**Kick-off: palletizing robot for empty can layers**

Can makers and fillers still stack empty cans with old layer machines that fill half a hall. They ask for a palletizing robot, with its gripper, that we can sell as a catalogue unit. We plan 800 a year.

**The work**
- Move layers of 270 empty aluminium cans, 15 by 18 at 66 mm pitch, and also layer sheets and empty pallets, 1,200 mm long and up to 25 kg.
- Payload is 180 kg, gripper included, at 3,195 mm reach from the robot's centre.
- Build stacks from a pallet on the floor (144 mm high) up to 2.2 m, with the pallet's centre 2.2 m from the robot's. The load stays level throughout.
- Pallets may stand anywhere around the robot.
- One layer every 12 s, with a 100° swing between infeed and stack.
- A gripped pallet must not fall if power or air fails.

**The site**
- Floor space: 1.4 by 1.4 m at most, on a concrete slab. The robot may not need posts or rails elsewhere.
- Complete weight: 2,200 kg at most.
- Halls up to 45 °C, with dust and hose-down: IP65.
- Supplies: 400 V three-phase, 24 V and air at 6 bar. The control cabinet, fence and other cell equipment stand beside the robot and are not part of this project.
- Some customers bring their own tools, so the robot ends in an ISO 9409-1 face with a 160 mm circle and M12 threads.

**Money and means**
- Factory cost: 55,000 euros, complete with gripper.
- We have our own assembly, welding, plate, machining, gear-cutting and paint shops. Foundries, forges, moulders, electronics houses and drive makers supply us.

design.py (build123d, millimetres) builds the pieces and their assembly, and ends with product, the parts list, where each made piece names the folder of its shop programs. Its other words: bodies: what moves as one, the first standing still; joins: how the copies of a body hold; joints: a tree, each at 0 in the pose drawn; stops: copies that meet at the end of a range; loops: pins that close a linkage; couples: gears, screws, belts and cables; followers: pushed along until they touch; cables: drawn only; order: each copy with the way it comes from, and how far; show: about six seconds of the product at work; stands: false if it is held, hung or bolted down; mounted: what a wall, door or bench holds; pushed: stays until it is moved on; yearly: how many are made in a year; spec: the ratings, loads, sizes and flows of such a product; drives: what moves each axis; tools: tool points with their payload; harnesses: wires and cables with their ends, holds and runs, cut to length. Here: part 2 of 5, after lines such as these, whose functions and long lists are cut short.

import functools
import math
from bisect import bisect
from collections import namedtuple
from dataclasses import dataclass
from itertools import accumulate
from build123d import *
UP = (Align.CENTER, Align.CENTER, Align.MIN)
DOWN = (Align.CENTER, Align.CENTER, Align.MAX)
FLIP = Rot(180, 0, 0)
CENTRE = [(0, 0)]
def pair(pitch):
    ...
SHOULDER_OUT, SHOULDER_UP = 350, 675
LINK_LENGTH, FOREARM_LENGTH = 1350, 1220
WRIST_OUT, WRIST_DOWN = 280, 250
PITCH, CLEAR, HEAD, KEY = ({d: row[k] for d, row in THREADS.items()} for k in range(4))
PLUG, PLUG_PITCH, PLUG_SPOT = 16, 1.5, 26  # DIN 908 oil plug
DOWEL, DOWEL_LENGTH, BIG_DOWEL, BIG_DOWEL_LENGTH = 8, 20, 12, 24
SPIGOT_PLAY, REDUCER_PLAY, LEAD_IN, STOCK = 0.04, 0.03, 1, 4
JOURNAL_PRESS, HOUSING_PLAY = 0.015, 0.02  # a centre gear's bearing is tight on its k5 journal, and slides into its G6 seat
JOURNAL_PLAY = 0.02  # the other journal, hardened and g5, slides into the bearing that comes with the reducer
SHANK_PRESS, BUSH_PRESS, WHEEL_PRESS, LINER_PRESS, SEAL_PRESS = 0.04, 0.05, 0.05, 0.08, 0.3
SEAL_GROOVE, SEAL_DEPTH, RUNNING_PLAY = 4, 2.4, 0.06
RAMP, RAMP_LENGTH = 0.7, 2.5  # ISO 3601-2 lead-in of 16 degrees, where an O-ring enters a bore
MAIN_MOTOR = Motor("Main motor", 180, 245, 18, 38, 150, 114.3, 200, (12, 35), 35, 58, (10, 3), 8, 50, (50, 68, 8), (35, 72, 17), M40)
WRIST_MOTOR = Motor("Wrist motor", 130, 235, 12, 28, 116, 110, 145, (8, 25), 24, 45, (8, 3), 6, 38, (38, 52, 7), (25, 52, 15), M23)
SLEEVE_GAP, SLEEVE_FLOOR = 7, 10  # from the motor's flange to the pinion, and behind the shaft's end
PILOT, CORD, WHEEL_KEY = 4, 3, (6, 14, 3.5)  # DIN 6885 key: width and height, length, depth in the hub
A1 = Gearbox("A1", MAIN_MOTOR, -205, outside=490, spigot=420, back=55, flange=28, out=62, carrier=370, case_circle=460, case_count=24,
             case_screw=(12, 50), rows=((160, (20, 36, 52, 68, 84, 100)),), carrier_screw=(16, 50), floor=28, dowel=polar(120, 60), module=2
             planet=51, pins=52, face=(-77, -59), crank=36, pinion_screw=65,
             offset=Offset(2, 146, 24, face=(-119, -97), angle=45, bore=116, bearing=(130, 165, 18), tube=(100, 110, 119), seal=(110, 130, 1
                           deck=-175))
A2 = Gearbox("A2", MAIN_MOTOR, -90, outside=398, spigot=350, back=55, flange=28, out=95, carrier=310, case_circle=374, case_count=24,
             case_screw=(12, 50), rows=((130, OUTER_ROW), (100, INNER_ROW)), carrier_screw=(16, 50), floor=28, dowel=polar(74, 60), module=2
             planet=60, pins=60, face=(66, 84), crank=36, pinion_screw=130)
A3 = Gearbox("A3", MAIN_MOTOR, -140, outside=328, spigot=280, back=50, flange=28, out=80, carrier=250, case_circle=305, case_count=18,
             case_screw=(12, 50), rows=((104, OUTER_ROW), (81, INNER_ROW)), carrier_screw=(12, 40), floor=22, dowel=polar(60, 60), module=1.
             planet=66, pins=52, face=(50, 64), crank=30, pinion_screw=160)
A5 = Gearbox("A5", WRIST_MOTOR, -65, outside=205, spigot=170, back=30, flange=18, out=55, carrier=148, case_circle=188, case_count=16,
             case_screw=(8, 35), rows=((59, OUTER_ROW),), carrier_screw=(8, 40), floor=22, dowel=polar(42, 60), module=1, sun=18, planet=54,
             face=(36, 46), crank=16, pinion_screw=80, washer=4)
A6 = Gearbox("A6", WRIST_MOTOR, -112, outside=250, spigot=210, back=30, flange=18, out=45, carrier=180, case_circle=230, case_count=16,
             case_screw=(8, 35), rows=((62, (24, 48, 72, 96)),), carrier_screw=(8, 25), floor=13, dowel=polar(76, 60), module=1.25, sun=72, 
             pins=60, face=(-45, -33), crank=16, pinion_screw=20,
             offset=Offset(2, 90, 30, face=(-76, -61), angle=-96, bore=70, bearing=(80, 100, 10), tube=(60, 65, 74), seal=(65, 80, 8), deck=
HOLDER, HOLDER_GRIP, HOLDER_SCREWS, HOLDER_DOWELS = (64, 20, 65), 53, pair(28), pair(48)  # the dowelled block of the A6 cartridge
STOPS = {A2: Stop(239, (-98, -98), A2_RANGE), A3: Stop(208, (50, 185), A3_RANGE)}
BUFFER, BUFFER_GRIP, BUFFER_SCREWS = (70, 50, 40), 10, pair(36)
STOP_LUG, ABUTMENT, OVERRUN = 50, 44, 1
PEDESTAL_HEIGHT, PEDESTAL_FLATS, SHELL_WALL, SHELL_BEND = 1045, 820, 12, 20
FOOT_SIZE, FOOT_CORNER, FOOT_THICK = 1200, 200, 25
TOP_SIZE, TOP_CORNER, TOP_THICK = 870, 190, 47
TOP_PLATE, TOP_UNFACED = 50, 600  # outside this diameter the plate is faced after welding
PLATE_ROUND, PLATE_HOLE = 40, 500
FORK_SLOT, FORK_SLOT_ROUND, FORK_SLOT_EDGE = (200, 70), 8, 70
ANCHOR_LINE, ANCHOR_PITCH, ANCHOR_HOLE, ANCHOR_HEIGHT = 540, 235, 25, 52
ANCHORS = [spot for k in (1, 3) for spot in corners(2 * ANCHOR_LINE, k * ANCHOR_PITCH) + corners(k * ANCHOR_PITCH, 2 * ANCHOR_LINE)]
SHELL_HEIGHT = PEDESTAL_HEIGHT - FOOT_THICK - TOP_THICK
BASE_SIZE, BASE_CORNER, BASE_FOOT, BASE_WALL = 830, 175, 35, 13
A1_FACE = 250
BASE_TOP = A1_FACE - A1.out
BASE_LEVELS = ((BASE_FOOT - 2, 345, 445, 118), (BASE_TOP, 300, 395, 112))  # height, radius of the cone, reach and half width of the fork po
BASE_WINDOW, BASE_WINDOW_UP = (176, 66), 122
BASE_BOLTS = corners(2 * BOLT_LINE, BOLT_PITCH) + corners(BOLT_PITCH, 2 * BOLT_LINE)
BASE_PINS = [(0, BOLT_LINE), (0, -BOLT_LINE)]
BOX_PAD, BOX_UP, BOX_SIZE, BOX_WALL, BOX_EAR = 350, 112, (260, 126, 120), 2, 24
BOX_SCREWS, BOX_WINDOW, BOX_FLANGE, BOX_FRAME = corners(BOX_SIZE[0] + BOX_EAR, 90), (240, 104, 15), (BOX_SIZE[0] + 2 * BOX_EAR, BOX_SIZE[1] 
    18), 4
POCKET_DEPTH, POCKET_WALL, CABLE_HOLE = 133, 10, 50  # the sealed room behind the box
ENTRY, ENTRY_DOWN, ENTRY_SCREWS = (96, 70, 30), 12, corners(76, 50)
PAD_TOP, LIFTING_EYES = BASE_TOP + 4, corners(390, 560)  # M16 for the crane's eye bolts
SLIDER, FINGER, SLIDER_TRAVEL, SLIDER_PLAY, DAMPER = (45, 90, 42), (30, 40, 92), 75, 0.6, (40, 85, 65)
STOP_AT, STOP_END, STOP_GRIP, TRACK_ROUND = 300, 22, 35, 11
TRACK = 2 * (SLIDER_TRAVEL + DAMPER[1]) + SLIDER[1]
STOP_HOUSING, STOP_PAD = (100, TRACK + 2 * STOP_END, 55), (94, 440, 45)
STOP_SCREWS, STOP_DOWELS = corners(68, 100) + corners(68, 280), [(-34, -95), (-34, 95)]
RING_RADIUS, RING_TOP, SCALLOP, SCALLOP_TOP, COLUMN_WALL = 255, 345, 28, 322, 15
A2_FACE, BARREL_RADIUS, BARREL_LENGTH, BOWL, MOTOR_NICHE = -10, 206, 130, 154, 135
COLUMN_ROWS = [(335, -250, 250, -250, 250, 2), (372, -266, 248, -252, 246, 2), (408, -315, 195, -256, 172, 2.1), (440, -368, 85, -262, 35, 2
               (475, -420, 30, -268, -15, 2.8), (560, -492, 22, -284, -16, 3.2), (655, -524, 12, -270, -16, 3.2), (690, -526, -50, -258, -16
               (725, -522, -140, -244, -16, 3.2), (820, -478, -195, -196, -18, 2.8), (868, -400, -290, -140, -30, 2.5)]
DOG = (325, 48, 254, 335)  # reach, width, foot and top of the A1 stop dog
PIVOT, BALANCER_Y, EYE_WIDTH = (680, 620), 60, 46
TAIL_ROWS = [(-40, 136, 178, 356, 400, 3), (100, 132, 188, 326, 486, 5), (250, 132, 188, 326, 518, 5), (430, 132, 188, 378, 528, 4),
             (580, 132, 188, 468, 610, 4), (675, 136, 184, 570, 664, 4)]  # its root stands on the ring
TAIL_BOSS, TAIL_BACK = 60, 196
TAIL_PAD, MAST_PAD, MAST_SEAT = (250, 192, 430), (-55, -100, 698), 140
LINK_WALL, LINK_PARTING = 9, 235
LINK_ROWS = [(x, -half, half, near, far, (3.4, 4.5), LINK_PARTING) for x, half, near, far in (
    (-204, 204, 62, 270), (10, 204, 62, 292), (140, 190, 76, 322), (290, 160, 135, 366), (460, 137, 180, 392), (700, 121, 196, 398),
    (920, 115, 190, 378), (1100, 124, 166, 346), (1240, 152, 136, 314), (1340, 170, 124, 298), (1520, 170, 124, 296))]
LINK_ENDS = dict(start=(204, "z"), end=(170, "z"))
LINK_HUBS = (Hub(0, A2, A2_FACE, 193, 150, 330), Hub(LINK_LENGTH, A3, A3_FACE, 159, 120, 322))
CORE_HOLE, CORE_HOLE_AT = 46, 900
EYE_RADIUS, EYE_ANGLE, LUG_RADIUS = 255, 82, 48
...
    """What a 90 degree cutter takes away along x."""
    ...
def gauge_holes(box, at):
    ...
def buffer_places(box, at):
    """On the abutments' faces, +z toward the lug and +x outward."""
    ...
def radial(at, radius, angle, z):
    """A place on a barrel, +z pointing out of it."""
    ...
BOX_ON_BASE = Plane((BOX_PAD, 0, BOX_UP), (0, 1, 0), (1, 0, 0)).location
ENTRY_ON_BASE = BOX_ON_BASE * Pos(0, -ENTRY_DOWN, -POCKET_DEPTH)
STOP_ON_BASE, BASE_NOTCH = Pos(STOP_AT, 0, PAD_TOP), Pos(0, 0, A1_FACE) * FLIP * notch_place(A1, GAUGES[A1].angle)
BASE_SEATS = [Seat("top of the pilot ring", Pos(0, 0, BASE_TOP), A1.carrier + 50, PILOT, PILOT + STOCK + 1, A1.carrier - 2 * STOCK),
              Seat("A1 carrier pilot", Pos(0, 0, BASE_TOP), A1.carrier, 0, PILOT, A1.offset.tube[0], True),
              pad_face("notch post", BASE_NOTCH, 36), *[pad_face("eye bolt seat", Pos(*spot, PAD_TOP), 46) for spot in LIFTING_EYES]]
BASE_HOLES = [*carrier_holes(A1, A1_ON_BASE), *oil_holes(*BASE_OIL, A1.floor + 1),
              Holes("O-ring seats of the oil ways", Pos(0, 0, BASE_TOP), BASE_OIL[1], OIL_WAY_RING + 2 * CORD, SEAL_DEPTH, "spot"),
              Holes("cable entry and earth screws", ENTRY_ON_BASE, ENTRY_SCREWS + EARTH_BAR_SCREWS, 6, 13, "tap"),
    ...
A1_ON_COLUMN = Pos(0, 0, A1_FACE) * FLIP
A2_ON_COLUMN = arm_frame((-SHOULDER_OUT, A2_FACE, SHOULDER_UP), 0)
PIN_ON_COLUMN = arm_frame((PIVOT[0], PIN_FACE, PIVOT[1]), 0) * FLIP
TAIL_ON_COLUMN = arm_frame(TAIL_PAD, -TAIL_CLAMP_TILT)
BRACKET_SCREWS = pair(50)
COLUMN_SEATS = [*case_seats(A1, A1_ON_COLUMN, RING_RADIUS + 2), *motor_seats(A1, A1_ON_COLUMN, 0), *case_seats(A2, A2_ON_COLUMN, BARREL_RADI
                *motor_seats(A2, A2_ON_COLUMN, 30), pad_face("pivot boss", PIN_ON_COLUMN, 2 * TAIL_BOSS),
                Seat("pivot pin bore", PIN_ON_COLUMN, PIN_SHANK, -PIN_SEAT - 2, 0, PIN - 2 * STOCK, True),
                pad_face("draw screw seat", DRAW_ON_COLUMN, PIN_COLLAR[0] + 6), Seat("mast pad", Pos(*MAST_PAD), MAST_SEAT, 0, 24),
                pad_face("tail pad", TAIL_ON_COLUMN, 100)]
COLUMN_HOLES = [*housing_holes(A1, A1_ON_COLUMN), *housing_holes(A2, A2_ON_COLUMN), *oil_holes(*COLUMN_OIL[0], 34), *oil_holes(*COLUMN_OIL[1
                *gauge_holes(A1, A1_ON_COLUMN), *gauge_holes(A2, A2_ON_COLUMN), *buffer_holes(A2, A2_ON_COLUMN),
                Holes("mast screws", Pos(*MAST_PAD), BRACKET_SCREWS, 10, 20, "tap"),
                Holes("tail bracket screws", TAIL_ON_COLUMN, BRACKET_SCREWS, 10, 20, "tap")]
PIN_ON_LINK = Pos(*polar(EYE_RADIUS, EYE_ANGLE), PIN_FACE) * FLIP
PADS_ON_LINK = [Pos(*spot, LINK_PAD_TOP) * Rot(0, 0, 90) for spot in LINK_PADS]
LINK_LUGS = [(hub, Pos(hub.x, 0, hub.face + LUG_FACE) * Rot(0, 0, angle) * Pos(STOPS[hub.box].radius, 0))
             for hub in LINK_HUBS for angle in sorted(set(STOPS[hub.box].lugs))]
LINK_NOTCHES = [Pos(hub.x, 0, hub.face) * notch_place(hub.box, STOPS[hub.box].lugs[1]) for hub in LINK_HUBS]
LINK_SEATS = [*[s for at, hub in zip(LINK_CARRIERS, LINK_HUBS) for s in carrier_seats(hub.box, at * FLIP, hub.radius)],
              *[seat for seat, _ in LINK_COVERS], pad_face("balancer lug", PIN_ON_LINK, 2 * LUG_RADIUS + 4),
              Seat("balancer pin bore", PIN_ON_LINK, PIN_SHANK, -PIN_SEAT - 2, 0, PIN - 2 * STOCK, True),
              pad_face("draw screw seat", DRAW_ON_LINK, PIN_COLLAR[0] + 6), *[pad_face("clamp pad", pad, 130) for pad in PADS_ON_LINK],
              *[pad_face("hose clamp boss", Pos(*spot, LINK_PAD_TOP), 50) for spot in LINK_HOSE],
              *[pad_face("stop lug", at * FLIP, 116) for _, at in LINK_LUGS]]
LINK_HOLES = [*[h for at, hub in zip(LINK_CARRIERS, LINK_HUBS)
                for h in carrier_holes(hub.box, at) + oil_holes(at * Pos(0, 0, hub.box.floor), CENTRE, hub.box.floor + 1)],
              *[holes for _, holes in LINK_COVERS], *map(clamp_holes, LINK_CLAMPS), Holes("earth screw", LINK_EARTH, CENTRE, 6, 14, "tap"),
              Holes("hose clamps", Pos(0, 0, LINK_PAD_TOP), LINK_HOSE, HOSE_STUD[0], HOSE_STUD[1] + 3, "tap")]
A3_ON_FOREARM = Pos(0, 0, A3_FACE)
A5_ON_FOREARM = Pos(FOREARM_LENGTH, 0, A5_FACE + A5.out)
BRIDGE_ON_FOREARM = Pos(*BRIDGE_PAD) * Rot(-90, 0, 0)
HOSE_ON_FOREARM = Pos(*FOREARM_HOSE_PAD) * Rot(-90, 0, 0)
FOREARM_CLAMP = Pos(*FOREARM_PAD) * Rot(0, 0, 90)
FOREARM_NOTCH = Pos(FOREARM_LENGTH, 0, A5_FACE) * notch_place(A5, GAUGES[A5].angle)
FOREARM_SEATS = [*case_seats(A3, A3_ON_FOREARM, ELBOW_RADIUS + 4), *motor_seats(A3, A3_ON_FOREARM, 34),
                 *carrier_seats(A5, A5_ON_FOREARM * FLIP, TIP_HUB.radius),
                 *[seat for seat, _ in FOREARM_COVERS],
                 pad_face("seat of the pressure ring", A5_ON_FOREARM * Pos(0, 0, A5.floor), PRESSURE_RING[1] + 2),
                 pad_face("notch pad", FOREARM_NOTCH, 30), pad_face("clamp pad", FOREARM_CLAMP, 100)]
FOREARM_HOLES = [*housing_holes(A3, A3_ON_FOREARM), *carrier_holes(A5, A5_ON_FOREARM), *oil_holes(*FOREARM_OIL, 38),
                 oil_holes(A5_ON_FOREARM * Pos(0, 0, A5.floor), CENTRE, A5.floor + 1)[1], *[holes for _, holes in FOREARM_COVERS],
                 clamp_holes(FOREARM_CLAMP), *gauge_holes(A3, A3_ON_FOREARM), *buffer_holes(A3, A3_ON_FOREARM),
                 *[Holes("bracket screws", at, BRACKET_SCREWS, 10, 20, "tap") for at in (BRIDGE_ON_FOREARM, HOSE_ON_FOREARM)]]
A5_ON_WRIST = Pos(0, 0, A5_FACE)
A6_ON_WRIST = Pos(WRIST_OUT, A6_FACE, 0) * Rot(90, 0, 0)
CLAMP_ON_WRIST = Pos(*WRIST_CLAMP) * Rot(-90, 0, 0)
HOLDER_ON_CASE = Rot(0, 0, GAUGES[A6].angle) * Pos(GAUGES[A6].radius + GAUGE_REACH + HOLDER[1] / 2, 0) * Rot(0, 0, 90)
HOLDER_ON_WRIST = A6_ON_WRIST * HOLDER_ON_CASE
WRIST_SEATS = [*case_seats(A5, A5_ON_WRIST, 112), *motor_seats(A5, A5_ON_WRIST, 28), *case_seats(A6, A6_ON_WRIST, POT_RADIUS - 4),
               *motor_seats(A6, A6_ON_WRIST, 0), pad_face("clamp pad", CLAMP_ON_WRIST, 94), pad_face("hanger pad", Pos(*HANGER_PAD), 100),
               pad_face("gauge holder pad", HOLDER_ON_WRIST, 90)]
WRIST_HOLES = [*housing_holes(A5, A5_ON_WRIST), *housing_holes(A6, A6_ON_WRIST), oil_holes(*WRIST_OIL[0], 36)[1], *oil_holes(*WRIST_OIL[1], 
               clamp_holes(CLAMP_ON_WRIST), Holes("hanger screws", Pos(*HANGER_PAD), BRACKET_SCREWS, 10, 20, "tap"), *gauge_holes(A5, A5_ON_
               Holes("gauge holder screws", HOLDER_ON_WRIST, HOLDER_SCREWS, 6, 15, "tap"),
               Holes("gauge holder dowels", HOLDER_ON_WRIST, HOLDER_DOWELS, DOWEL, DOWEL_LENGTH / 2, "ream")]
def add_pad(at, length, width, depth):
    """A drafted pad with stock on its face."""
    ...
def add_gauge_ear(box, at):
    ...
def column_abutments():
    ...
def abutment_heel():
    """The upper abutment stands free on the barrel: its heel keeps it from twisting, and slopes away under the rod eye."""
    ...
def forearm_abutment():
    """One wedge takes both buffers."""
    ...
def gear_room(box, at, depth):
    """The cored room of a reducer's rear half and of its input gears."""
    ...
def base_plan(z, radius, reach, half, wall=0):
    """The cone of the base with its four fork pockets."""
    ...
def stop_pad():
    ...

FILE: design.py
@functools.cache
def base_skin():
    with BuildPart() as skin:
        loft([base_plan(*level) for level in BASE_LEVELS], ruled=True)
        fillet(skin.edges().group_by(Axis.Z)[-1], 18)
        extrude(cut_square(BASE_SIZE, BASE_CORNER, PLATE_ROUND).moved(Pos(0, 0, -STOCK)), BASE_FOOT + STOCK, taper=3)
        r = A1.carrier / 2
        revolve(half_section([(0, -2), (r + 24, -2), (r + 22, PILOT + STOCK), (r - STOCK + 1, PILOT + STOCK), (r - STOCK, PILOT), (0, PILOT)],
                             Pos(0, 0, BASE_TOP)), Axis.Z)
        with BuildSketch(Plane.XY.offset(BASE_FOOT - 1)):  # pad of the connector box
            with Locations((BOX_PAD - 32, 0)):
                RectangleRounded(80, BOX_SIZE[0] + 2 * BOX_EAR + 8, 6)
        extrude(amount=BASE_TOP - BASE_FOOT - 2, taper=1.5)
        extrude(stop_pad().moved(Pos(0, 0, STOCK)), BASE_FOOT - PAD_TOP - STOCK - 2, taper=-1.5)
        with Locations(BASE_NOTCH * Pos(0, 0, STOCK)):
            Cone(20, 15, 70, align=DOWN)
        with Locations(*[(*spot, PAD_TOP + STOCK) for spot in LIFTING_EYES]):
            Cone(22, 20, 12, align=DOWN)
    return skin.part


@functools.cache
def base_room():
    (z0, *low), (z1, *high) = BASE_LEVELS
    level = lambda z: (z, *(a + (b - a) * (z - z0) / (z1 - z0) for a, b in zip(low, high)))
    with BuildPart() as room:
        loft([base_plan(*level(z), BASE_WALL) for z in (-2 * STOCK, BASE_TOP - 22)], ruled=True)
        with Locations((0, 0, BASE_TOP - A1.floor - 2)):  # the thicker floor under the reducer
            Cone(185, 215, 12, align=UP, mode=Mode.SUBTRACT)
        bore, ceiling = A1.offset.tube[0] / 2, BASE_TOP - A1.floor - 2  # the cables' way up has a round mouth
        revolve(rounded_section([(0, ceiling - 5), (bore + 28, ceiling - 5), (bore, ceiling + 4, 24), (bore, BASE_TOP + 20), (0, BASE_TOP + 20)]),
                Axis.Z)
        for turn in (45, 135):
            with BuildSketch(Plane(Rot(0, 0, turn) * Pos(0, 0, BASE_WINDOW_UP) * Rot(90, 0, 0))):
                RectangleRounded(*BASE_WINDOW, 16)
            extrude(amount=low[1] + 5, both=True)
        with BuildSketch(Plane(BOX_ON_BASE * Pos(0, 20))):  # walls of the pocket behind the box
            RectangleRounded(BOX_WINDOW[0] + 2 * POCKET_WALL, BOX_WINDOW[1] + 2 * POCKET_WALL + 40, BOX_WINDOW[2] + POCKET_WALL)
        extrude(amount=-POCKET_DEPTH - POCKET_WALL, mode=Mode.SUBTRACT)
        with BuildSketch(Plane(ENTRY_ON_BASE * Pos(27, 10))):  # boss for the blind holes in its floor
            RectangleRounded(160, ENTRY[1] + 24, 10)
        extrude(amount=-22, mode=Mode.SUBTRACT)
        with BuildSketch(Plane(BOX_ON_BASE).offset(15)):
            RectangleRounded(*BOX_WINDOW)
        extrude(amount=-POCKET_DEPTH - 15)
        with Locations(ENTRY_ON_BASE):
            Cylinder(CABLE_HOLE / 2, 50)
        with Locations(BOX_ON_BASE * Pos(0, 15)):
            Box(BOX_SIZE[0] + 2 * BOX_EAR + 12, BOX_SIZE[1] + 40, 12, align=UP)
    return room.part


def make_base():
    with BuildPart() as base:
        add(base_skin())
        add(base_room(), mode=Mode.SUBTRACT)
        split(bisect_by=Plane.XY, keep=Keep.TOP)
        with Locations(STOP_ON_BASE):
            Box(STOP_HOUSING[0] + 2, STOP_HOUSING[1], STOCK + 1, align=UP, mode=Mode.SUBTRACT)
        add(seat_tools(BASE_SEATS), mode=Mode.SUBTRACT)
        add([*hole_tools(BASE_HOLES), notch_tool(BASE_NOTCH)], mode=Mode.SUBTRACT)
    return base.part


UPRIGHT = Plane((0, 0, 0), (0, 0, 1), (0, 1, 0))
BUFFER_NICHE, NICHE = buffer_places(A2, A2_ON_COLUMN)[0] * Pos(0, 0, -2), (BUFFER[0] + 12, BUFFER[1] + 24, 110)  # in the column's skirt


@functools.cache
def column_skin():
    with BuildPart() as skin:
        revolve(rounded_section([(0, A1_FACE - STOCK), (RING_RADIUS, A1_FACE - STOCK), (RING_RADIUS, RING_TOP, 2), (0, RING_TOP)]), Axis.Z)
        with BuildSketch(*[Plane(radial(Location(), RING_RADIUS - 22, 180 + 360 * k / A1.case_count, A1_FACE))
                           for k in range(1, A1.case_count)]):  # scallops between the screws
            SlotOverall(2 * (SCALLOP_TOP - A1_FACE) - 8, SCALLOP - 8)
        extrude(amount=25, taper=-10, mode=Mode.SUBTRACT)
        reach, width, foot, top = DOG
        extrude(rounded_section([(-RING_RADIUS + 10, foot), (-reach, foot, 4), (-reach, foot + 30, 10), (-RING_RADIUS + 10, top)]), width / 2,
                both=True)
        add(body(COLUMN_ROWS, draft=0, at=UPRIGHT))
        revolve(rounded_section([(0, STOCK), (BARREL_RADIUS, STOCK), (BARREL_RADIUS, -70, 120), (BARREL_RADIUS - 22, -BARREL_LENGTH, 22),
                                 (0, -BARREL_LENGTH)], A2_ON_COLUMN), axis_of(A2_ON_COLUMN))
        with Locations(BUFFER_NICHE):
            Box(*NICHE, align=UP, mode=Mode.SUBTRACT)
        add([*column_abutments(), abutment_heel()])
        add_gauge_ear(A1, A1_ON_COLUMN)
        add_gauge_ear(A2, A2_ON_COLUMN)
        add(body(TAIL_ROWS, draft=0))
        revolve(rounded_section([(0, STOCK), (TAIL_BOSS - 14, STOCK), (TAIL_BOSS, -40, 30), (TAIL_BOSS, PIN_FACE - TAIL_BACK, 12),
                                 (0, PIN_FACE - TAIL_BACK)], PIN_ON_COLUMN), axis_of(PIN_ON_COLUMN))
        revolve(rounded_section([(0, A1.offset.deck), (132, A1.offset.deck, 6), (142, A1.offset.deck + 45), (0, A1.offset.deck + 45)], A1_ON_COLUMN),
                Axis.Z)
        extrude(cut_square(MAIN_MOTOR.square + 4, 28, 12).moved(A1_ON_COLUMN * A1.motor_at * Pos(0, 0, -STOCK)), 100)
        add_pad(Pos(*MAST_PAD), 116, 76, 60)
        add_pad(TAIL_ON_COLUMN, 90, 44, 20)
        with Locations(A1_ON_COLUMN * A1.motor_at * Pos(0, 0, 1 - STOCK)):  # the niche of the A1 motor
            Cylinder(MOTOR_NICHE, 400, align=DOWN, mode=Mode.SUBTRACT)
        floor = A2.motor_z - STOCK  # the bowl of the A2 motor
        revolve(rounded_section([(0, floor), (BOWL, floor, 6), (BOWL + 10, floor - 200), (0, floor - 200)], A2_ON_COLUMN), axis_of(A2_ON_COLUMN),
                mode=Mode.SUBTRACT)
        revolve(half_section([(0, A1.offset.deck + 1), (56, A1.offset.deck + 1), (60, A1.offset.deck - 300), (0, A1.offset.deck - 300)],
                             A1_ON_COLUMN), Axis.Z, mode=Mode.SUBTRACT)
    return skin.part


@functools.cache
def column_room():
    with BuildPart() as room:
        add(body(COLUMN_ROWS[1:10], COLUMN_WALL, draft=0, at=UPRIGHT))
        split(bisect_by=Plane.XY.offset(A1_FACE - A1.offset.shoulder + 22))
        split(bisect_by=Plane.XZ.offset(-112))
        with Locations(A2_ON_COLUMN):
            Cylinder(BOWL + 22, 600, mode=Mode.SUBTRACT)
            Cylinder(BARREL_RADIUS - 2, 150, mode=Mode.SUBTRACT)
        revolve(half_section([(0, 0), (100, 0), (100, A1.offset.deck + 10), (75, A1.offset.deck), (75, -SHOULDER_UP), (0, -SHOULDER_UP)],
                             A1_ON_COLUMN), Axis.Z, mode=Mode.SUBTRACT)
        motor = A1_ON_COLUMN * A1.motor_at
        revolve(half_section([(0, 100), (95, 100), (95, 48), (MOTOR_NICHE + COLUMN_WALL, 16), (MOTOR_NICHE + COLUMN_WALL, -400), (0, -400)], motor),
                axis_of(motor), mode=Mode.SUBTRACT)
        with Locations((-45, -60, 0)):  # solid under the oil holes
            Box(400, 400, SHOULDER_UP, align=Align.MIN, mode=Mode.SUBTRACT)
        with Locations((-SHOULDER_OUT, 0, SHOULDER_UP - 140)):
            Box(300, 600, 400, align=(Align.MAX, Align.CENTER, Align.MIN), mode=Mode.SUBTRACT)
        with Locations(BUFFER_NICHE * Pos(0, 0, -COLUMN_WALL)):
            Box(*[side + 2 * COLUMN_WALL for side in NICHE], align=UP, mode=Mode.SUBTRACT)
        add(column_abutments()[0], mode=Mode.SUBTRACT)
        with Locations(MAST_PAD):
            Box(90, 36, 72, mode=Mode.SUBTRACT)
        with Locations(Pos(*MAST_PAD) * Pos(0, 0, -COLUMN_WALL)):  # a full wall stays round the mast's seat
            Cylinder(MAST_SEAT / 2 + COLUMN_WALL, 60, align=UP, mode=Mode.SUBTRACT)
        with BuildSketch(Plane.XZ.offset(-5)):  # core window on the link arm's side
            with Locations((-135, 530)):
                SlotOverall(110, 70, rotation=50)
        extrude(amount=130)
        revolve(gear_room(A1, A1_ON_COLUMN, 118), Axis.Z)
        revolve(gear_room(A2, A2_ON_COLUMN, A2.back + 3), axis_of(A2_ON_COLUMN))
        mouth = MAIN_MOTOR.spigot / 2 - 2 * STOCK
        revolve(half_section([(0, -2 * STOCK), (mouth, -2 * STOCK), (mouth, 12), (74, 18), (74, 70), (45, 100), (0, 100)], motor), axis_of(motor))
        with Locations(PIN_ON_COLUMN):
            Cylinder(PIN / 2 - STOCK, 240)
    return room.part


def make_column():
    with BuildPart() as column:
        add(column_skin())
        add(column_room(), mode=Mode.SUBTRACT)
        add(seat_tools(COLUMN_SEATS), mode=Mode.SUBTRACT)
        add(hole_tools(COLUMN_HOLES), mode=Mode.SUBTRACT)
    return column.part


def hub_section(hub, up_to):
    """A driven link's hub, still solid where nose_section makes room for the reducer's nose."""
    x, box, face, radius, *_ = hub
    rim = face + box.out - skirt_of(box) - STOCK
    return half_section([(0, rim), (radius - 2, rim), (radius + 2, up_to), (0, up_to)], Pos(x, 0))


def nose_section(hub):
    x, box, face, *_ = hub
    seat, r = face + box.out, box.spigot / 2 - 1
    return half_section([(0, seat - 90), (r + 1, seat - 90), (r - 1, seat - PILOT - STOCK), (box.carrier / 2 - STOCK + 1, seat - PILOT - STOCK),
                         (box.carrier / 2 - STOCK, seat - PILOT), (0, seat - PILOT)], Pos(x, 0))


def rim_section(x, pocket, top, down_to):
    return half_section([(0, top + STOCK), (pocket + 22, top + STOCK), (pocket + 25, down_to), (0, down_to)], Pos(x, 0))


def pocket_section(hub):
    x, box, face, _, pocket, top = hub
    floor = face + box.out + box.floor + 2
    return rounded_section([(0, floor), (pocket, floor, 3), (pocket, top + 20), (0, top + 20)], Pos(x, 0))


def stop_lug(hub):
    """It flares into the hub."""
    root, tip, top, half, flare = hub.radius - 12 - STOPS[hub.box].radius, BUFFER[0] / 2, BUFFER[1] + 5, STOP_LUG / 2, 16
    with BuildPart(mode=Mode.PRIVATE) as lug:
        extrude(rounded_section([(root, -STOCK), (tip, -STOCK), (tip, top, 10), (root, top + 65)]), half + flare, both=True)
        extrude(outline_of([(root, -half - flare), (root + flare, -half, 10), (tip + 1, -half), (tip + 1, half), (root + flare, half, 10),
                            (root, half + flare)]), 3 * top, both=True, mode=Mode.INTERSECT)
    return lug.part.solid()


@functools.cache
def link_skin():
    with BuildPart() as skin:
        add(body(LINK_ROWS, **LINK_ENDS))
        for hub in LINK_HUBS:
            x, *_, pocket, top = hub
            revolve(hub_section(hub, LINK_PARTING - 8), axis_of(Pos(x, 0)))
            revolve(rim_section(x, pocket, top, LINK_PARTING + 8), axis_of(Pos(x, 0)))
        add([stop_lug(hub).moved(at) for hub, at in LINK_LUGS])
        lug = belt_round((EYE_RADIUS, 0, LUG_RADIUS + 6),
                         (EYE_RADIUS - 130, 0, LUG_RADIUS + 50)).moved(Pos(0, 0, LINK_PARTING) * Rot(0, 0, EYE_ANGLE))
        extrude(lug, -26, taper=3)
        extrude(lug, 18, taper=15)
        revolve(half_section([(0, STOCK), (LUG_RADIUS - 4, STOCK), (LUG_RADIUS + 2, PIN_FACE - LINK_PARTING + 20), (0, PIN_FACE - LINK_PARTING + 20)],
                             PIN_ON_LINK), axis_of(PIN_ON_LINK))
        with BuildSketch(Plane(Pos(0, 0, LINK_PARTING - 20) * Rot(0, 0, EYE_ANGLE) * Pos(EYE_RADIUS - 50, 0))):  # web from the pin boss to the hub
            Rectangle(70, 40)
        extrude(amount=PIN_FACE + 30 - LINK_PARTING, taper=2)
        for pad, spot in zip(PADS_ON_LINK, LINK_HOSE):
            add_pad(pad, 116, 32, 66)
            add_pad(Pos(*spot, LINK_PAD_TOP), 36, 26, 90)
        for hub in LINK_HUBS:
            revolve(nose_section(hub), axis_of(Pos(hub.x, 0)), mode=Mode.SUBTRACT)
    return skin.part


@functools.cache
def link_room():
    with BuildPart() as room:
        add(body(LINK_ROWS[1:-1], LINK_WALL))
        for hub in LINK_HUBS:
            x, box, face, radius, pocket, top = hub
            with Locations((x, 0, face + box.out + box.floor + 8)):
                Cylinder(radius + 4, 200, align=DOWN, mode=Mode.SUBTRACT)
            with Locations((x, 0, top - 24)):
                Cylinder(pocket + 22, 60, align=UP, mode=Mode.SUBTRACT)
            revolve(pocket_section(hub), axis_of(Pos(x, 0)))
        with Locations((CORE_HOLE_AT, 0, LINK_PARTING)):
            Cylinder(CORE_HOLE / 2, 70, align=DOWN)
        with Locations(PIN_ON_LINK * Pos(0, 0, 2 * STOCK)):
            Cylinder(PIN / 2 - STOCK, 190, align=DOWN)
    return room.part


def make_link_arm():
    with BuildPart() as link:
        add(link_skin())
        add(link_room(), mode=Mode.SUBTRACT)
        add(seat_tools(LINK_SEATS), mode=Mode.SUBTRACT)
        add([*hole_tools(LINK_HOLES), *map(notch_tool, LINK_NOTCHES)], mode=Mode.SUBTRACT)
    return link.part


@functools.cache
def forearm_skin():
    motor = A3.motor_z - STOCK
    with BuildPart() as skin:
        add(body(FOREARM_ROWS, **FOREARM_ENDS))
        add(body(BEAD_ROWS, draft=3, at=FOREARM_ENDS["at"]))
        revolve(half_section([(0, STOCK), (ELBOW_RADIUS, STOCK), (ELBOW_RADIUS, -70), (128, motor - 1), (0, motor - 1)], A3_ON_FOREARM), Axis.Z)
        revolve(half_section([(0, motor), (132, motor), (200, motor - 40), (0, motor - 40)], A3_ON_FOREARM), Axis.Z, mode=Mode.SUBTRACT)
        add(forearm_abutment())
        add_gauge_ear(A3, A3_ON_FOREARM)
        with Locations(FOREARM_NOTCH * Pos(0, 0, STOCK)):
            Cone(18, 12, 16, align=DOWN)
        revolve(hub_section(TIP_HUB, 70), axis_of(A5_ON_FOREARM))
        revolve(rim_section(FOREARM_LENGTH, TIP_HUB.pocket, TIP_HUB.top, 80), axis_of(A5_ON_FOREARM))
        revolve(rim_section(PORT_AT, TIP_HUB.pocket, PORT_FACE, 30), axis_of(Pos(PORT_AT, 0)))
        add_pad(FOREARM_CLAMP, 90, 40, 20)
        with Locations(*[at * Pos(*spot) for at in (BRIDGE_ON_FOREARM, HOSE_ON_FOREARM) for spot in BRACKET_SCREWS]):
            Cone(20, 16, 22, align=DOWN)
        revolve(nose_section(TIP_HUB), axis_of(A5_ON_FOREARM), mode=Mode.SUBTRACT)
    return skin.part


@functools.cache
def forearm_room():
    x, box, face, radius, pocket, top = TIP_HUB
    with BuildPart() as room:
        add(body(FOREARM_ROWS[1:-1], FOREARM_WALL, draft=3, at=FOREARM_ENDS["at"]))
        Cylinder(ELBOW_RADIUS + 2, 400, mode=Mode.SUBTRACT)
        with Locations((x, 0, face + box.out + box.floor + 8)):
            Cylinder(radius + 4, 200, align=DOWN, mode=Mode.SUBTRACT)
        with Locations((x, 0, top - 22)):
            Cylinder(pocket + 22, 60, align=UP, mode=Mode.SUBTRACT)
        add(forearm_abutment(), mode=Mode.SUBTRACT)
        with Locations(BRIDGE_ON_FOREARM, HOSE_ON_FOREARM):
            Box(84, 34, 64, mode=Mode.SUBTRACT)
        revolve(pocket_section(TIP_HUB), axis_of(A5_ON_FOREARM))
        with Locations((PORT_AT, 0, 0)):
            Cylinder(pocket, PORT_FACE + 20, align=UP)
        revolve(gear_room(A3, A3_ON_FOREARM, -A3.motor_z - 34), Axis.Z)
    return room.part


def make_forearm():
    with BuildPart() as forearm:
        add(forearm_skin())
        add(forearm_room(), mode=Mode.SUBTRACT)
        add(seat_tools(FOREARM_SEATS), mode=Mode.SUBTRACT)
        add([*hole_tools(FOREARM_HOLES), notch_tool(FOREARM_NOTCH)], mode=Mode.SUBTRACT)
    return forearm.part


@functools.cache
def wrist_skin():
    motor = A6.motor_at.position
    with BuildPart() as cheek:
        extrude(belt_round((0, 0, CHEEK_RADIUS), *CHEEK_FEET).moved(Pos(0, 0, CHEEK_NEAR)), CHEEK_FAR - CHEEK_NEAR)
        fillet(cheek.edges().group_by(Axis.Z)[0], 16)
        fillet(cheek.edges().group_by(Axis.Z)[-1], 5)
    with BuildPart() as block:
        with BuildSketch(Plane(A6.motor_at).offset(-STOCK)):
            add(cut_square(MOTOR_BLOCK - 12, 16, 10))
        extrude(amount=STOCK - motor.Z - 10, taper=4)
    with BuildPart() as sole:
        extrude(belt_round((0, 0, POT_RADIUS + 6), (CHEEK_FEET[0][0] - WRIST_OUT, -70, 36), (motor.X, motor.Y + 8, 98)).moved(Pos(0, 0, -1)), -SOLE)
        fillet(sole.edges().filter_by(Plane.XY), 9)
    with BuildPart() as skin:
        revolve(rounded_section([(0, STOCK), (POT_RADIUS - 8, STOCK), (POT_RADIUS - 7, -6), (POT_RADIUS, -6), (POT_RADIUS - 4, A6.offset.deck, 22),
                                 (0, A6.offset.deck)], A6_ON_WRIST), axis_of(A6_ON_WRIST))
        add([sole.part.moved(A6_ON_WRIST), block.part.moved(A6_ON_WRIST), cheek.part])
        revolve(half_section([(0, STOCK), (108, STOCK), (110, -10), (0, -10)], A5_ON_WRIST), Axis.Z)
        floor = A5.motor_z - STOCK
        revolve(half_section([(0, floor), (92, floor), (102, floor - 10), (0, floor - 10)], A5_ON_WRIST), Axis.Z, mode=Mode.SUBTRACT)
        add_pad(CLAMP_ON_WRIST, 84, 34, 40)
        add_pad(Pos(*HANGER_PAD), 84, 34, 50)
        add_pad(HOLDER_ON_WRIST, 80, 30, 8)
        add_gauge_ear(A5, A5_ON_WRIST)
    return skin.part


@functools.cache
def wrist_room():
    with BuildPart() as room:
        with BuildSketch(Plane.XY.offset(CHEEK_NEAR + 18)) as pocket:  # on the forearm's side of the cheek
            add(belt_round((0, 0, CHEEK_RADIUS - 16), (CHEEK_FEET[0][0] - 6, -128, 26), (CHEEK_FEET[1][0] - 10, -141, 13)))
            Circle(CHEEK_RADIUS - 7, mode=Mode.SUBTRACT)
            fillet(pocket.vertices().sort_by_distance((0, 0, 0))[:2], 5)
        extrude(amount=CHEEK_FAR - CHEEK_NEAR - 17)
        with Locations(A6_ON_WRIST):
            Cylinder(POT_RADIUS - 10, 300, mode=Mode.SUBTRACT)
        revolve(gear_room(A6, A6_ON_WRIST, 57), axis_of(A6_ON_WRIST))
        with Locations(A6_ON_WRIST * A6.motor_at * Pos(0, 0, -2 * STOCK)):
            Cylinder(WRIST_MOTOR.spigot / 2 - 2 * STOCK, 84, align=UP)
        revolve(gear_room(A5, A5_ON_WRIST, -A5.motor_z - 28), Axis.Z)
    return room.part


def make_wrist_frame():
    with BuildPart() as wrist:
        add(wrist_skin())
        add(wrist_room(), mode=Mode.SUBTRACT)
        add(seat_tools(WRIST_SEATS), mode=Mode.SUBTRACT)
        add(hole_tools(WRIST_HOLES), mode=Mode.SUBTRACT)
    return wrist.part


# ================================================================ pedestal
def make_pedestal_foot():
    with BuildPart() as foot:
        extrude(cut_square(FOOT_SIZE, FOOT_CORNER, PLATE_ROUND), FOOT_THICK)
        Hole(PLATE_HOLE / 2)
        with Locations(*ANCHORS):
            Hole(ANCHOR_HOLE / 2)
    return foot.part


def make_pedestal_shell():
    with BuildPart() as shell:
        with BuildSketch():
            RegularPolygon(PEDESTAL_FLATS / 2, 8, major_radius=False, rotation=22.5)
            fillet(vertices(), SHELL_BEND + SHELL_WALL)
            offset(amount=-SHELL_WALL, mode=Mode.SUBTRACT)
            split(bisect_by=Plane.YZ)
        extrude(amount=SHELL_HEIGHT)
        with BuildSketch(*[Plane(Rot(0, 0, turn) * Plane.YZ.location) for turn in (-45, 45)]):
            with Locations((0, FORK_SLOT_EDGE), (0, SHELL_HEIGHT - FORK_SLOT_EDGE)):
                RectangleRounded(*FORK_SLOT, FORK_SLOT_ROUND)
        extrude(amount=PEDESTAL_FLATS, mode=Mode.SUBTRACT)
    return shell.part

TOP_HOLES = [Holes("robot bolts", Pos(0, 0, TOP_THICK), BASE_BOLTS, 24, 33, "tap", drilled=38),  # blind, clear of the welds
             Holes("locating pins", Pos(0, 0, TOP_THICK), BASE_PINS, BIG_DOWEL, BIG_DOWEL_LENGTH / 2, "ream")]
TOP_FACE = Seat("mounting face", Pos(0, 0, TOP_THICK), 2 * math.ceil(math.hypot(TOP_SIZE / 2, TOP_SIZE / 2 - TOP_CORNER)), 0, TOP_PLATE - TOP_THICK)


def make_pedestal_top():
    with BuildPart() as top:
        extrude(cut_square(TOP_SIZE, TOP_CORNER, PLATE_ROUND), TOP_THICK)
        Cylinder(TOP_UNFACED / 2, TOP_PLATE, align=UP)
        Hole(PLATE_HOLE / 2)
        add(hole_tools(TOP_HOLES), mode=Mode.SUBTRACT)
    return top.part


# ================================================================ drives, all
def pinion_profile(box):
    """The turned blank from the sleeve's mouth to the end of the teeth; z = 0 on the motor's flange."""
    m, (module, count, start, end) = box.motor, box.teeth
    tip, neck, back = module * (count + 2) / 2, module * (count - 3) / 2, m.shaft_length + SLEEVE_FLOOR
    waist = [(m.sleeve / 2, back - 3), (m.sleeve / 2 - 1, back), (neck + 2, back), (neck, back + 2),
             (neck, start - 2 * (tip - neck))] if start > back else [(m.sleeve / 2, start)]
    return [(m.sleeve / 2 - LEAD_IN, SLEEVE_GAP), (m.sleeve / 2, SLEEVE_GAP + LEAD_IN), *waist, (tip, start), (tip, end)]


def pinion_hole(box):
    return box.motor.centre_screw + (2 if box.motor is MAIN_MOTOR else 1)


KEY_RELIEF = 5


def make_pinion(box):
    m, (module, count, start, end) = box.motor, box.teeth
    r, hole, keyway = m.shaft / 2, pinion_hole(box) / 2, m.shaft / 2 + m.key[1] + 0.3
    with BuildPart() as pinion:
        revolve(half_section([*pinion_profile(box), (hole, end), (hole, m.shaft_length), (keyway + 0.2, m.shaft_length),
                              (keyway + 0.2, m.shaft_length - KEY_RELIEF), (r, m.shaft_length - KEY_RELIEF), (r, SLEEVE_GAP + LEAD_IN),
                              (r + LEAD_IN, SLEEVE_GAP)]), Axis.Z)
        with BuildSketch(Plane.XY.offset(end)):
            Circle(module * (count + 4) / 2)
            add(gear_outline(module, count, 1.1), mode=Mode.SUBTRACT)
        extrude(amount=start - end - 5 * module, mode=Mode.SUBTRACT)
        with Locations((0, 0, SLEEVE_GAP)):  # DIN 6885 keyway
            Box(keyway, m.key[0], m.shaft_length - KEY_RELIEF + 1 - SLEEVE_GAP, align=(Align.MIN, Align.CENTER, Align.MIN), mode=Mode.SUBTRACT)
    return pinion.part


def centre_gear_profile(box):
    """The turned hub without the sun's rim: journal, seat and collar of the wheel, waist, journal."""
    o = box.offset
    journal, seat, waist, width = (o.bearing[0] + JOURNAL_PRESS) / 2, (o.wheel_seat + WHEEL_PRESS) / 2, o.wheel_seat / 2, o.bearing[2]
    first, last, collar, sliding = o.shoulder - width, width - box.back, o.face[1], (o.bearing[0] - JOURNAL_PLAY) / 2
    return [(journal - LEAD_IN, first), (journal, first + LEAD_IN), (journal, o.shoulder), (seat, o.shoulder), (seat, collar), (waist + 2, collar),
            (waist + 2, collar + 3), (waist, collar + 3), (waist, -box.back), (sliding, -box.back), (sliding, last - LEAD_IN),
            (sliding - LEAD_IN, last)]


def key_place(box):
    """The floor of the keyseat under the wheel."""
    return radial(Location(), box.offset.wheel_seat / 2 - WHEEL_KEY[2], 0, sum(box.offset.face) / 2)


def make_centre_gear(box):
    outside = centre_gear_profile(box)
    with BuildPart() as gear:
        revolve(half_section([(0, outside[0][1]), *outside, (0, outside[-1][1])], Rot(0, 0, 180)), Axis.Z)
        extrude(gear_outline(box.module, box.sun).moved(Pos(0, 0, box.face[0])), box.face[1] - box.face[0], dir=(0, 0, 1))
        Hole(box.offset.bore / 2, 200)
        add(make_wheel_key().moved(key_place(box)), mode=Mode.SUBTRACT)
    return gear.part


def wheel_keyway(box):
    """From the axis to the keyway's roof."""
    return box.offset.wheel_seat / 2 + WHEEL_KEY[0] - WHEEL_KEY[2] + 0.3


def make_centre_wheel(box):
    """A piece of its own, keyed and shrunk on the centre gear, so that the hob has a free run at the sun."""
    o = box.offset
    r, (first, last) = o.wheel_seat / 2, o.face
    with BuildPart() as wheel:
        extrude(gear_outline(o.module, o.wheel).moved(Pos(0, 0, first)), last - first, dir=(0, 0, 1))
        revolve(half_section([(0, first), (r, first), (r, last - 0.5), (r + 0.5, last), (0, last)]), Axis.Z, mode=Mode.SUBTRACT)
        with Locations((0, 0, first)):
            Box(wheel_keyway(box), WHEEL_KEY[0], last - first, align=(Align.MIN, Align.CENTER, Align.MIN), mode=Mode.SUBTRACT)
    return wheel.part


def cable_tube_profile(box):
    o = box.offset
    end, r, seat, collar, front = o.deck - 4, o.tube[1] / 2, (o.tube_seat + SHANK_PRESS) / 2, o.tube[2] / 2, box.stack[3]
    return [(r - 1, end), (r, end + 3), (r, front - 4), (seat, front + 2), (seat, box.out - PILOT), (collar, box.out - PILOT), (collar, box.out)]


def tube_groove(box):
    """An O-ring seals the tube's seat in the carrier."""
    return box.out - PILOT - 9


def tube_mouth(box):
    """The lead-in for the liner's O-ring."""
    bore, end = box.offset.tube[0] / 2, cable_tube_profile(box)[0][1]
    return [(bore + RAMP, end), (bore, end + RAMP_LENGTH)]


def make_cable_tube(box):
    outside, bore = cable_tube_profile(box), box.offset.tube[0] / 2
    with BuildPart() as tube:
        revolve(half_section([*tube_mouth(box)[::-1], *outside[:4], *groove(outside[3][0], tube_groove(box)), *outside[4:], (bore, box.out)]), Axis.Z)
    return tube.part


LINER_WALL, LINER_COLLAR = {A1: 12, A6: 4}, 8


def liner_profile(box):
    """The outside, and the bore with both mouths; it reaches through the centre gear."""
    (bore, outside, _), end, last = box.offset.tube, cable_tube_profile(box)[0][1], centre_gear_profile(box)[-1][1] + 12
    first, seat, throat, mouth = end - LINER_COLLAR, (bore + LINER_PRESS) / 2, bore / 2 - LINER_WALL[box], LINER_WALL[box] / 2
    return ([(seat - 1, last), (seat, last - 3), (seat, end), (outside / 2 - 1, end), (outside / 2 - 1, first)],
            [(throat + mouth, first), (throat, first + mouth), (throat, last - mouth), (throat + mouth, last)])


def liner_groove(box):
    """An O-ring keeps the liner's grip when the acetal has crept."""
    return cable_tube_profile(box)[0][1] + 10


def make_tube_liner(box):
    outside, bore = liner_profile(box)
    with BuildPart() as liner:
        revolve(half_section([*outside[:2], *groove(outside[1][0], liner_groove(box))[::-1], *outside[2:], *bore]), Axis.Z)
    return liner.part


FLANGE_FACE = Pos(0, 0, TOOL_FLANGE)
FLANGE_HOLES = [Holes("counterbores", FLANGE_FACE, A6.carrier_spots, 15, TOOL_FLANGE - A6.floor, "spot"),
                Holes("carrier screws", Pos(0, 0, A6.floor), A6.carrier_spots, CLEAR[8], A6.floor + 1),
                Holes("tool screws", FLANGE_FACE, FLANGE_SCREWS, 12, 16, "tap", drilled=20),
                Holes("tool dowel", FLANGE_FACE, [FLANGE_PIN], BIG_DOWEL, BIG_DOWEL_LENGTH / 2, "ream"),
                Holes("carrier dowel", Pos(*A6.dowel) * FLIP, CENTRE, DOWEL, DOWEL_LENGTH / 2 + 1, "ream")]
FLANGE_NOTCH = Pos(0, 0, -A6.out) * notch_place(A6, 0)


def make_tool_flange():
    """z = 0 on the A6 carrier."""
    r, bore, seat, pilot = FLANGE_OUTSIDE / 2, A6.offset.tube[0] / 2, A6.carrier / 2, FLANGE_PILOT / 2
    with BuildPart() as flange:
        revolve(half_section([(bore, 0), (seat, 0), (seat, LEAD_IN - PILOT), (seat + LEAD_IN, -PILOT), (r - 1, -PILOT), (r, 1 - PILOT),
                              (r, TOOL_FLANGE - 1), (r - 1, TOOL_FLANGE), (pilot + LEAD_IN, TOOL_FLANGE),
                              (pilot, TOOL_FLANGE - LEAD_IN), (pilot, TOOL_FLANGE - FLANGE_PILOT_DEPTH), (bore, TOOL_FLANGE - FLANGE_PILOT_DEPTH)]),
                Axis.Z)
        add([*hole_tools(FLANGE_HOLES), notch_tool(FLANGE_NOTCH)], mode=Mode.SUBTRACT)
    return flange.part


HOLDER_HOLES = [Holes("counterbores", Pos(0, 0, HOLDER[2]), HOLDER_SCREWS, 11, HOLDER[2] - HOLDER_GRIP, "spot"),
                Holes("screws", FLIP, HOLDER_SCREWS, 7, HOLDER_GRIP + 1), Holes("dowels", FLIP, HOLDER_DOWELS, DOWEL, DOWEL_LENGTH / 2 + 1, "ream"),
                gauge_holes(A6, HOLDER_ON_CASE.inverse())[1]]


def make_gauge_holder():
    with BuildPart() as holder:
        Box(*HOLDER, align=UP)
        add(hole_tools(HOLDER_HOLES), mode=Mode.SUBTRACT)
    return holder.part


def make_pressure_ring():
    with BuildPart() as washer:
        with BuildSketch():
            Circle(PRESSURE_RING[1] / 2)
            Circle(PRESSURE_RING[0] / 2, mode=Mode.SUBTRACT)
            with Locations(*A5.carrier_spots):
                Circle(CLEAR[A5.carrier_screw[0]] / 2, mode=Mode.SUBTRACT)
        extrude(amount=A5.washer)
    return washer.part


def make_cover(pocket):
    with BuildPart() as cover:
        with BuildSketch():
            Circle(pocket + 21)
            with Locations(*cover_spots(pocket)):
                Circle(CLEAR[6] / 2, mode=Mode.SUBTRACT)
        extrude(amount=COVER)
    return cover.part


DAMPER_SEATS = [Pos(0, side * TRACK / 2, SLIDER[2] / 2) * Rot(90 * side, 0, 0) for side in (1, -1)]
STOP_ENDS = [at * Pos(0, 0, -STOP_END) * FLIP for at in DAMPER_SEATS]
STOP_TRACK, STOP_SLOT = (SLIDER[0] + SLIDER_PLAY, TRACK), (FINGER[0] + 1, FINGER[1] + 2 * (SLIDER_TRAVEL + DAMPER[2] + TRACK_ROUND))
STOP_HOLES = [Holes("counterbores", Pos(0, 0, STOP_HOUSING[2]), STOP_SCREWS, 18, STOP_HOUSING[2] - STOP_GRIP, "spot"),
              Holes("base screws", FLIP, STOP_SCREWS, CLEAR[10], STOP_GRIP + 1),
              Holes("dowels", FLIP, STOP_DOWELS, BIG_DOWEL, BIG_DOWEL_LENGTH / 2 + 1, "ream"),
              *[Holes("damper screw", at, CENTRE, CLEAR[8], STOP_END + 1) for at in STOP_ENDS]]


def make_stop_housing():
    """It lies over the slider, whose finger stands through its roof."""
    with BuildPart() as housing:
        Box(*STOP_HOUSING, align=UP)
        for size, height in ((STOP_TRACK, SLIDER[2] + SLIDER_PLAY), (STOP_SLOT, STOP_HOUSING[2])):
            with BuildSketch():
                RectangleRounded(*size, TRACK_ROUND)
            extrude(amount=height, mode=Mode.SUBTRACT)
        add(hole_tools(STOP_HOLES), mode=Mode.SUBTRACT)
    return housing.part


FINGER_ROUND = 4


def make_stop_slider():
    with BuildPart() as slider:
        Box(*SLIDER, align=UP)
        with BuildSketch():
            RectangleRounded(*FINGER[:2], FINGER_ROUND)
        extrude(amount=FINGER[2])
    return slider.part


# ================================================================ counterbalance
REAR_EYE_SEAT, ROD_EYE_SEAT = (PIVOT_BEARING[1] - PIVOT_PRESS, -PIVOT_RING / 2), (EYE_BEARING[1] - BUSH_PRESS, -PIN_SHOULDER)  # bore and floor


def eye_seats(bore, floor):
    top, depth = Pos(0, 0, EYE_WIDTH / 2), EYE_WIDTH / 2 - floor
    return [Seat("bearing seat", top, bore, -depth, 0, 0, True), Seat("shoulder bore", top, EYE_BEARING[1] - 6, -EYE_WIDTH - 1, -depth)]


REAR_EYE_HOLES = [Holes("pilot of the cap", radial(Location(), REAR_EYE_FLAT, 0, 0), CENTRE, CAP_PILOT[0], CAP_PILOT[1] + 1, "spot")]


def make_rear_eye():
    with BuildPart() as eye:
        Cylinder(REAR_EYE / 2, EYE_WIDTH)
        chamfer(eye.edges().filter_by(GeomType.CIRCLE), 3)
        add(seat_tools(eye_seats(*REAR_EYE_SEAT)), mode=Mode.SUBTRACT)
        split(bisect_by=Plane.YZ.offset(REAR_EYE_FLAT), keep=Keep.BOTTOM)
        add(hole_tools(REAR_EYE_HOLES), mode=Mode.SUBTRACT)
    return eye.part


CAP_PROFILE = [(CAP_PILOT[0] / 2 - 0.6, REAR_EYE_FLAT - CAP_PILOT[1]), (CAP_PILOT[0] / 2 - 0.1, REAR_EYE_FLAT - CAP_PILOT[1] + 0.5),
               (CAP_PILOT[0] / 2 - 0.1, REAR_EYE_FLAT), (BARREL_OUTSIDE / 2 - 1, REAR_EYE_FLAT), (BARREL_OUTSIDE / 2, REAR_EYE_FLAT + 1),
               (BARREL_OUTSIDE / 2, BARREL_SPAN[0]), (BARREL_BORE / 2 - 0.2, BARREL_SPAN[0]), (BARREL_BORE / 2 - 0.2, BARREL_SPAN[0] + CAP_PLUG - 1),
               (BARREL_BORE / 2 - 1.2, BARREL_SPAN[0] + CAP_PLUG)]


def make_cylinder_cap():
    with BuildPart() as cap:
        revolve(half_section([(0, CAP_PROFILE[0][1]), *CAP_PROFILE, (0, CAP_PROFILE[-1][1])]), Axis.Z)
    return cap.part


BREATHER = radial(Location(), BARREL_OUTSIDE / 2, 270, BARREL_SPAN[0] + CAP_PLUG + 3)  # underneath, clear of the welds: it vents and drains
BARREL_HOLES = [*[Holes("oil port", radial(Location(), BARREL_OUTSIDE / 2, side, MANIFOLD_AT), CENTRE, 10, 14) for side in (90, 270)],
                Holes("breather", BREATHER, CENTRE, 5, 12, "tap")]
THREAD_RELIEF = 5


def make_cylinder_barrel():
    (start, end), (d, _, length) = BARREL_SPAN, GLAND_THREAD
    floor = end - length - THREAD_RELIEF
    with BuildPart() as barrel:
        revolve(half_section([(BARREL_BORE / 2, start), (BARREL_OUTSIDE / 2, start), (BARREL_OUTSIDE / 2, end), (d / 2, end), (d / 2, end - length),
                              (d / 2 + 0.3, end - length), (d / 2 + 0.3, floor), (GLAND_BORE / 2 + 1, floor), (GLAND_BORE / 2, floor - 3),
                              (GLAND_BORE / 2, BORE_RAMP[1]), (BARREL_BORE / 2, BORE_RAMP[0])]), Axis.Z)
        add(hole_tools(BARREL_HOLES), mode=Mode.SUBTRACT)
    return barrel.part


MANIFOLD_ENDS = [Pos(0, side * MANIFOLD[1] / 2) * Rot(-90 * side, 0, 0) for side in (1, -1)]
MANIFOLD_PORTS = [Pos(0, side * ACCUMULATOR_OUT, -MANIFOLD[0] / 2) * FLIP for side in (1, -1)]
MANIFOLD_TAPS = {piece: Pos(side * MANIFOLD[2] / 2, y) * Rot(0, 90 * side, 0)
                 for piece, side, y in (("Pressure gauge", 1, 75), ("Fill valve", 1, -60), ("Rupture disc", -1, -75))}
MANIFOLD_HOLES = [*[Holes("gallery", at, CENTRE, PLUG, 14, "tap", PLUG_PITCH, (MANIFOLD[1] - BARREL_OUTSIDE) / 2 + 2) for at in MANIFOLD_ENDS],
                  *[Holes("accumulator port", at, CENTRE, PLUG, 15, "tap", PLUG_PITCH, MANIFOLD[0] / 2 - 2) for at in MANIFOLD_PORTS],
                  *[Holes(piece, at, CENTRE, 10, 12, "tap", 1, MANIFOLD[2] / 2 - 2) for piece, at in MANIFOLD_TAPS.items()]]
MANIFOLD_BORE = Seat("barrel bore", Pos(0, 0, MANIFOLD[0] / 2), BARREL_OUTSIDE + 0.4, -MANIFOLD[0] - 1, 0)


def make_manifold():
    with BuildPart() as block:
        Box(MANIFOLD[2], MANIFOLD[1], MANIFOLD[0])
        add(seat_tools([MANIFOLD_BORE]) + hole_tools(MANIFOLD_HOLES), mode=Mode.SUBTRACT)
    return block.part


def groove(r, z, way=-1):
    """The points of an O-ring groove that begins at z."""
    return [(r, z), (r + way * SEAL_DEPTH, z), (r + way * SEAL_DEPTH, z + SEAL_GROOVE), (r, z + SEAL_GROOVE)]


def groove_points(r, grooves):
    return [point for _, z, width, root in grooves for point in ((r, z), (root / 2, z), (root / 2, z + width), (r, z + width))]


PISTON, GLAND_END, GLAND_SEAL = BARREL_BORE - GUIDE_GAP, BARREL_SPAN[1] + GLAND_HEAD, GLAND_NOSE + 16
GLAND_HOLES = [Holes("pin spanner holes", Pos(0, 0, GLAND_END), pair(60), 6, 6)]


def make_gland():
    nose, (d, _, length), seat, bore = (GLAND_BORE - RUNNING_PLAY) / 2, GLAND_THREAD, BARREL_SPAN[1], (ROD + GUIDE_GAP) / 2
    with BuildPart() as gland:
        revolve(half_section([(bore + 1, GLAND_NOSE), (nose - 1, GLAND_NOSE), (nose, GLAND_NOSE + 2), *groove(nose, GLAND_SEAL),
                              (nose, seat - length), (d / 2 - 1.5, seat - length), (d / 2, seat - length + 1.5),
                              (d / 2, seat - SEAL_GROOVE), (d / 2 - 1.5, seat - SEAL_GROOVE), (d / 2 - 1.5, seat), (BARREL_OUTSIDE / 2 - 1, seat),
                              (BARREL_OUTSIDE / 2 - 1, GLAND_END - 1), (BARREL_OUTSIDE / 2 - 2, GLAND_END),
                              (bore, GLAND_END), *groove_points(bore, GLAND_GROOVES)[::-1], (bore, GLAND_NOSE + 2)]), Axis.Z)
        add(hole_tools(GLAND_HOLES), mode=Mode.SUBTRACT)
    return gland.part


# An O-ring in the rod's neck keeps the oil out of the piston's thread; a land holds it behind the lead-in of the recess
ROD_NECK, ROD_LAND = ROD_THREAD - 3, 3
RECESS = ROD_NECK + 2 * SEAL_DEPTH
PISTON_RECESS = [(RECESS / 2 + RAMP, PISTON_LENGTH), (RECESS / 2, PISTON_LENGTH - RAMP_LENGTH), (RECESS / 2, PISTON_LENGTH - ROD_LAND - SEAL_GROOVE)]
PISTON_LOCK = radial(Location(), PISTON / 2, 90, 14)  # under the guide band
PISTON_HOLES = [Holes("pin spanner holes", FLIP, pair(42), 6, 6), Holes("set screw", PISTON_LOCK, CENTRE, 6, 21, "tap")]


def make_piston():
    r, floor = PISTON / 2, PISTON_RECESS[-1][1]
    with BuildPart() as piston:
        revolve(half_section([(ROD_THREAD / 2, 0), (r - 1, 0), (r, 2), *groove_points(r, PISTON_GROOVES), (r, PISTON_LENGTH - 2),
                              (r - 1, PISTON_LENGTH), *PISTON_RECESS, (ROD_THREAD / 2, floor)]), Axis.Z)
        add(hole_tools(PISTON_HOLES), mode=Mode.SUBTRACT)
    return piston.part


def rod_end(land):
    """Stud, neck, a land of this length and the shoulder, which lies at z = 0."""
    r, tip, neck = ROD_THREAD / 2, -ROD_STUD - land, -SEAL_GROOVE - land
    collar = [((RECESS - RUNNING_PLAY) / 2, z) for z in (-land, 0)] if land else []
    return [(r - 1.5, tip), (r, tip + 1.5), (r, neck), (ROD_NECK / 2, neck), (ROD_NECK / 2, -land), *collar, (ROD / 2 - 1, 0),
            ((ROD - RUNNING_PLAY) / 2, 3)]


def make_piston_rod():
    with BuildPart() as rod:
        revolve(half_section([(0, -ROD_STUD - ROD_LAND), *rod_end(ROD_LAND), *[(r, ROD_LENGTH - z) for r, z in rod_end(0)[::-1]],
                              (0, ROD_LENGTH + ROD_STUD)]), Axis.Z)
    return rod.part


ROD_EYE_LOCK = Pos(ROD_STUD / 2 - ROD_EYE_SHANK, ROD_EYE_NECK / 2) * Rot(-90, 0, 0)
ROD_EYE_HOLES = [Holes("rod thread", Pos(-ROD_EYE_SHANK, 0) * Rot(0, -90, 0), CENTRE, ROD_THREAD, ROD_STUD + 4, "tap", 2),
                 Holes("set screw", ROD_EYE_LOCK, CENTRE, 6, 16, "tap")]


def rod_eye_outline():
    with BuildSketch() as outline:
        Circle(ROD_EYE / 2)
        Rectangle(ROD_EYE_SHANK, ROD_EYE_NECK, align=(Align.MAX, Align.CENTER))
        fillet(outline.vertices().filter_by(lambda v: -ROD_EYE / 2 < v.X < 0), 20)
    return outline.sketch


def make_rod_eye():
    with BuildPart() as eye:
        extrude(rod_eye_outline(), EYE_WIDTH / 2, both=True)
        add(seat_tools(eye_seats(*ROD_EYE_SEAT)) + hole_tools(ROD_EYE_HOLES), mode=Mode.SUBTRACT)
    return eye.part


PIN_END = PIN_COLLAR[1] + EYE_BEARING[2] - 0.5  # the retaining plate clamps the inner ring
PIN_PRESS = 0.05
PIN_HOLES = [Holes("retaining screw", Pos(0, 0, PIN_END), CENTRE, 10, 20, "tap"),
             Holes("draw screw", Pos(0, 0, -PIN_SEAT) * FLIP, CENTRE, 10, 20, "tap")]


def pin_profile():
    """From the shank's end to the journal's; z = 0 under the collar, which a screw from behind draws against the casting."""
    seat, r, (collar, thick), (flange, rim) = (PIN_SHANK + PIN_PRESS) / 2, PIN / 2, PIN_COLLAR, PIN_FLANGE
    return [(seat - 1, -PIN_SEAT), (seat, 3 - PIN_SEAT), (seat, 0, LEAD_IN), (flange / 2, 0), (flange / 2, rim), (collar / 2, thick),
            (r, thick, PIN_FILLET), (r, PIN_END - 1), (r - 1, PIN_END)]


def make_balancer_pin():
    with BuildPart() as pin:
        revolve(rounded_section([(0, -PIN_SEAT), *pin_profile(), (0, PIN_END)]), Axis.Z)
        add(hole_tools(PIN_HOLES), mode=Mode.SUBTRACT)
    return pin.part


def make_retaining_plate():
    with BuildPart() as plate:
        Cylinder(PIN_COLLAR[0] / 2, RETAINER, align=UP)
        Hole(CLEAR[10] / 2)
    return plate.part


# ================================================================ brackets, box and board
def plate_with(points, screws=()):
    """A bracket's flat outline with round corners and the holes for its screws."""
    with BuildSketch() as plate:
        Polygon(*points, align=None)
        fillet(plate.vertices().filter_by(lambda v: abs(v.Y) > 1e-6), 8)
        for spot in screws:
            with Locations(spot):
                Circle(CLEAR[10] / 2, mode=Mode.SUBTRACT)
    return plate.sketch


def clamp_taps(x, y, turn):
    return Holes("cable clamp screws", Pos(x, y, BRACKET) * Rot(0, 0, turn), pair(CLAMP_PITCH), 6, BRACKET + 2, "tap")


def hose_tap(x, y):
    return Holes("hose clamp", Pos(x, y, BRACKET), CENTRE, HOSE_STUD[0], BRACKET + 4, "tap")


BRACKET_TAPS = {"Hose mast": [clamp_taps(*MAST_CLAMP, 0), hose_tap(*MAST_HOSE)], "Tail bracket": [clamp_taps(0, TAIL_CLAMP, 90)],
                "Elbow bridge": [clamp_taps(0, -BRIDGE_CLAMP, 90), hose_tap(0, -BRIDGE_HOSE)], "Hose arm": [hose_tap(0, -ARM_HOSE)],
                "Hose hanger": [hose_tap(*HANGER_HOSE)]}


def add_foot():
    """The bent foot of a bracket, at its edge y = 0."""
    outer = BRACKET + BRACKET_BEND
    side = outline_of([(1, 0), (1, BRACKET), (-BRACKET_BEND, BRACKET, BRACKET_BEND), (-BRACKET_BEND, FOOT_LENGTH), (-outer, FOOT_LENGTH),
                       (-outer, 0, outer)])
    extrude(Plane.YZ * side, BRACKET_WIDTH / 2, both=True)
    with Locations(*[Pos(x, -outer, FOOT_HOLES) * Rot(90, 0, 0) for x, _ in BRACKET_SCREWS]):
        Hole(CLEAR[10] / 2, BRACKET + 1)


ON_FOOT = Pos(0, FOOT_HOLES, BRACKET + BRACKET_BEND) * Rot(90, 0, 0)
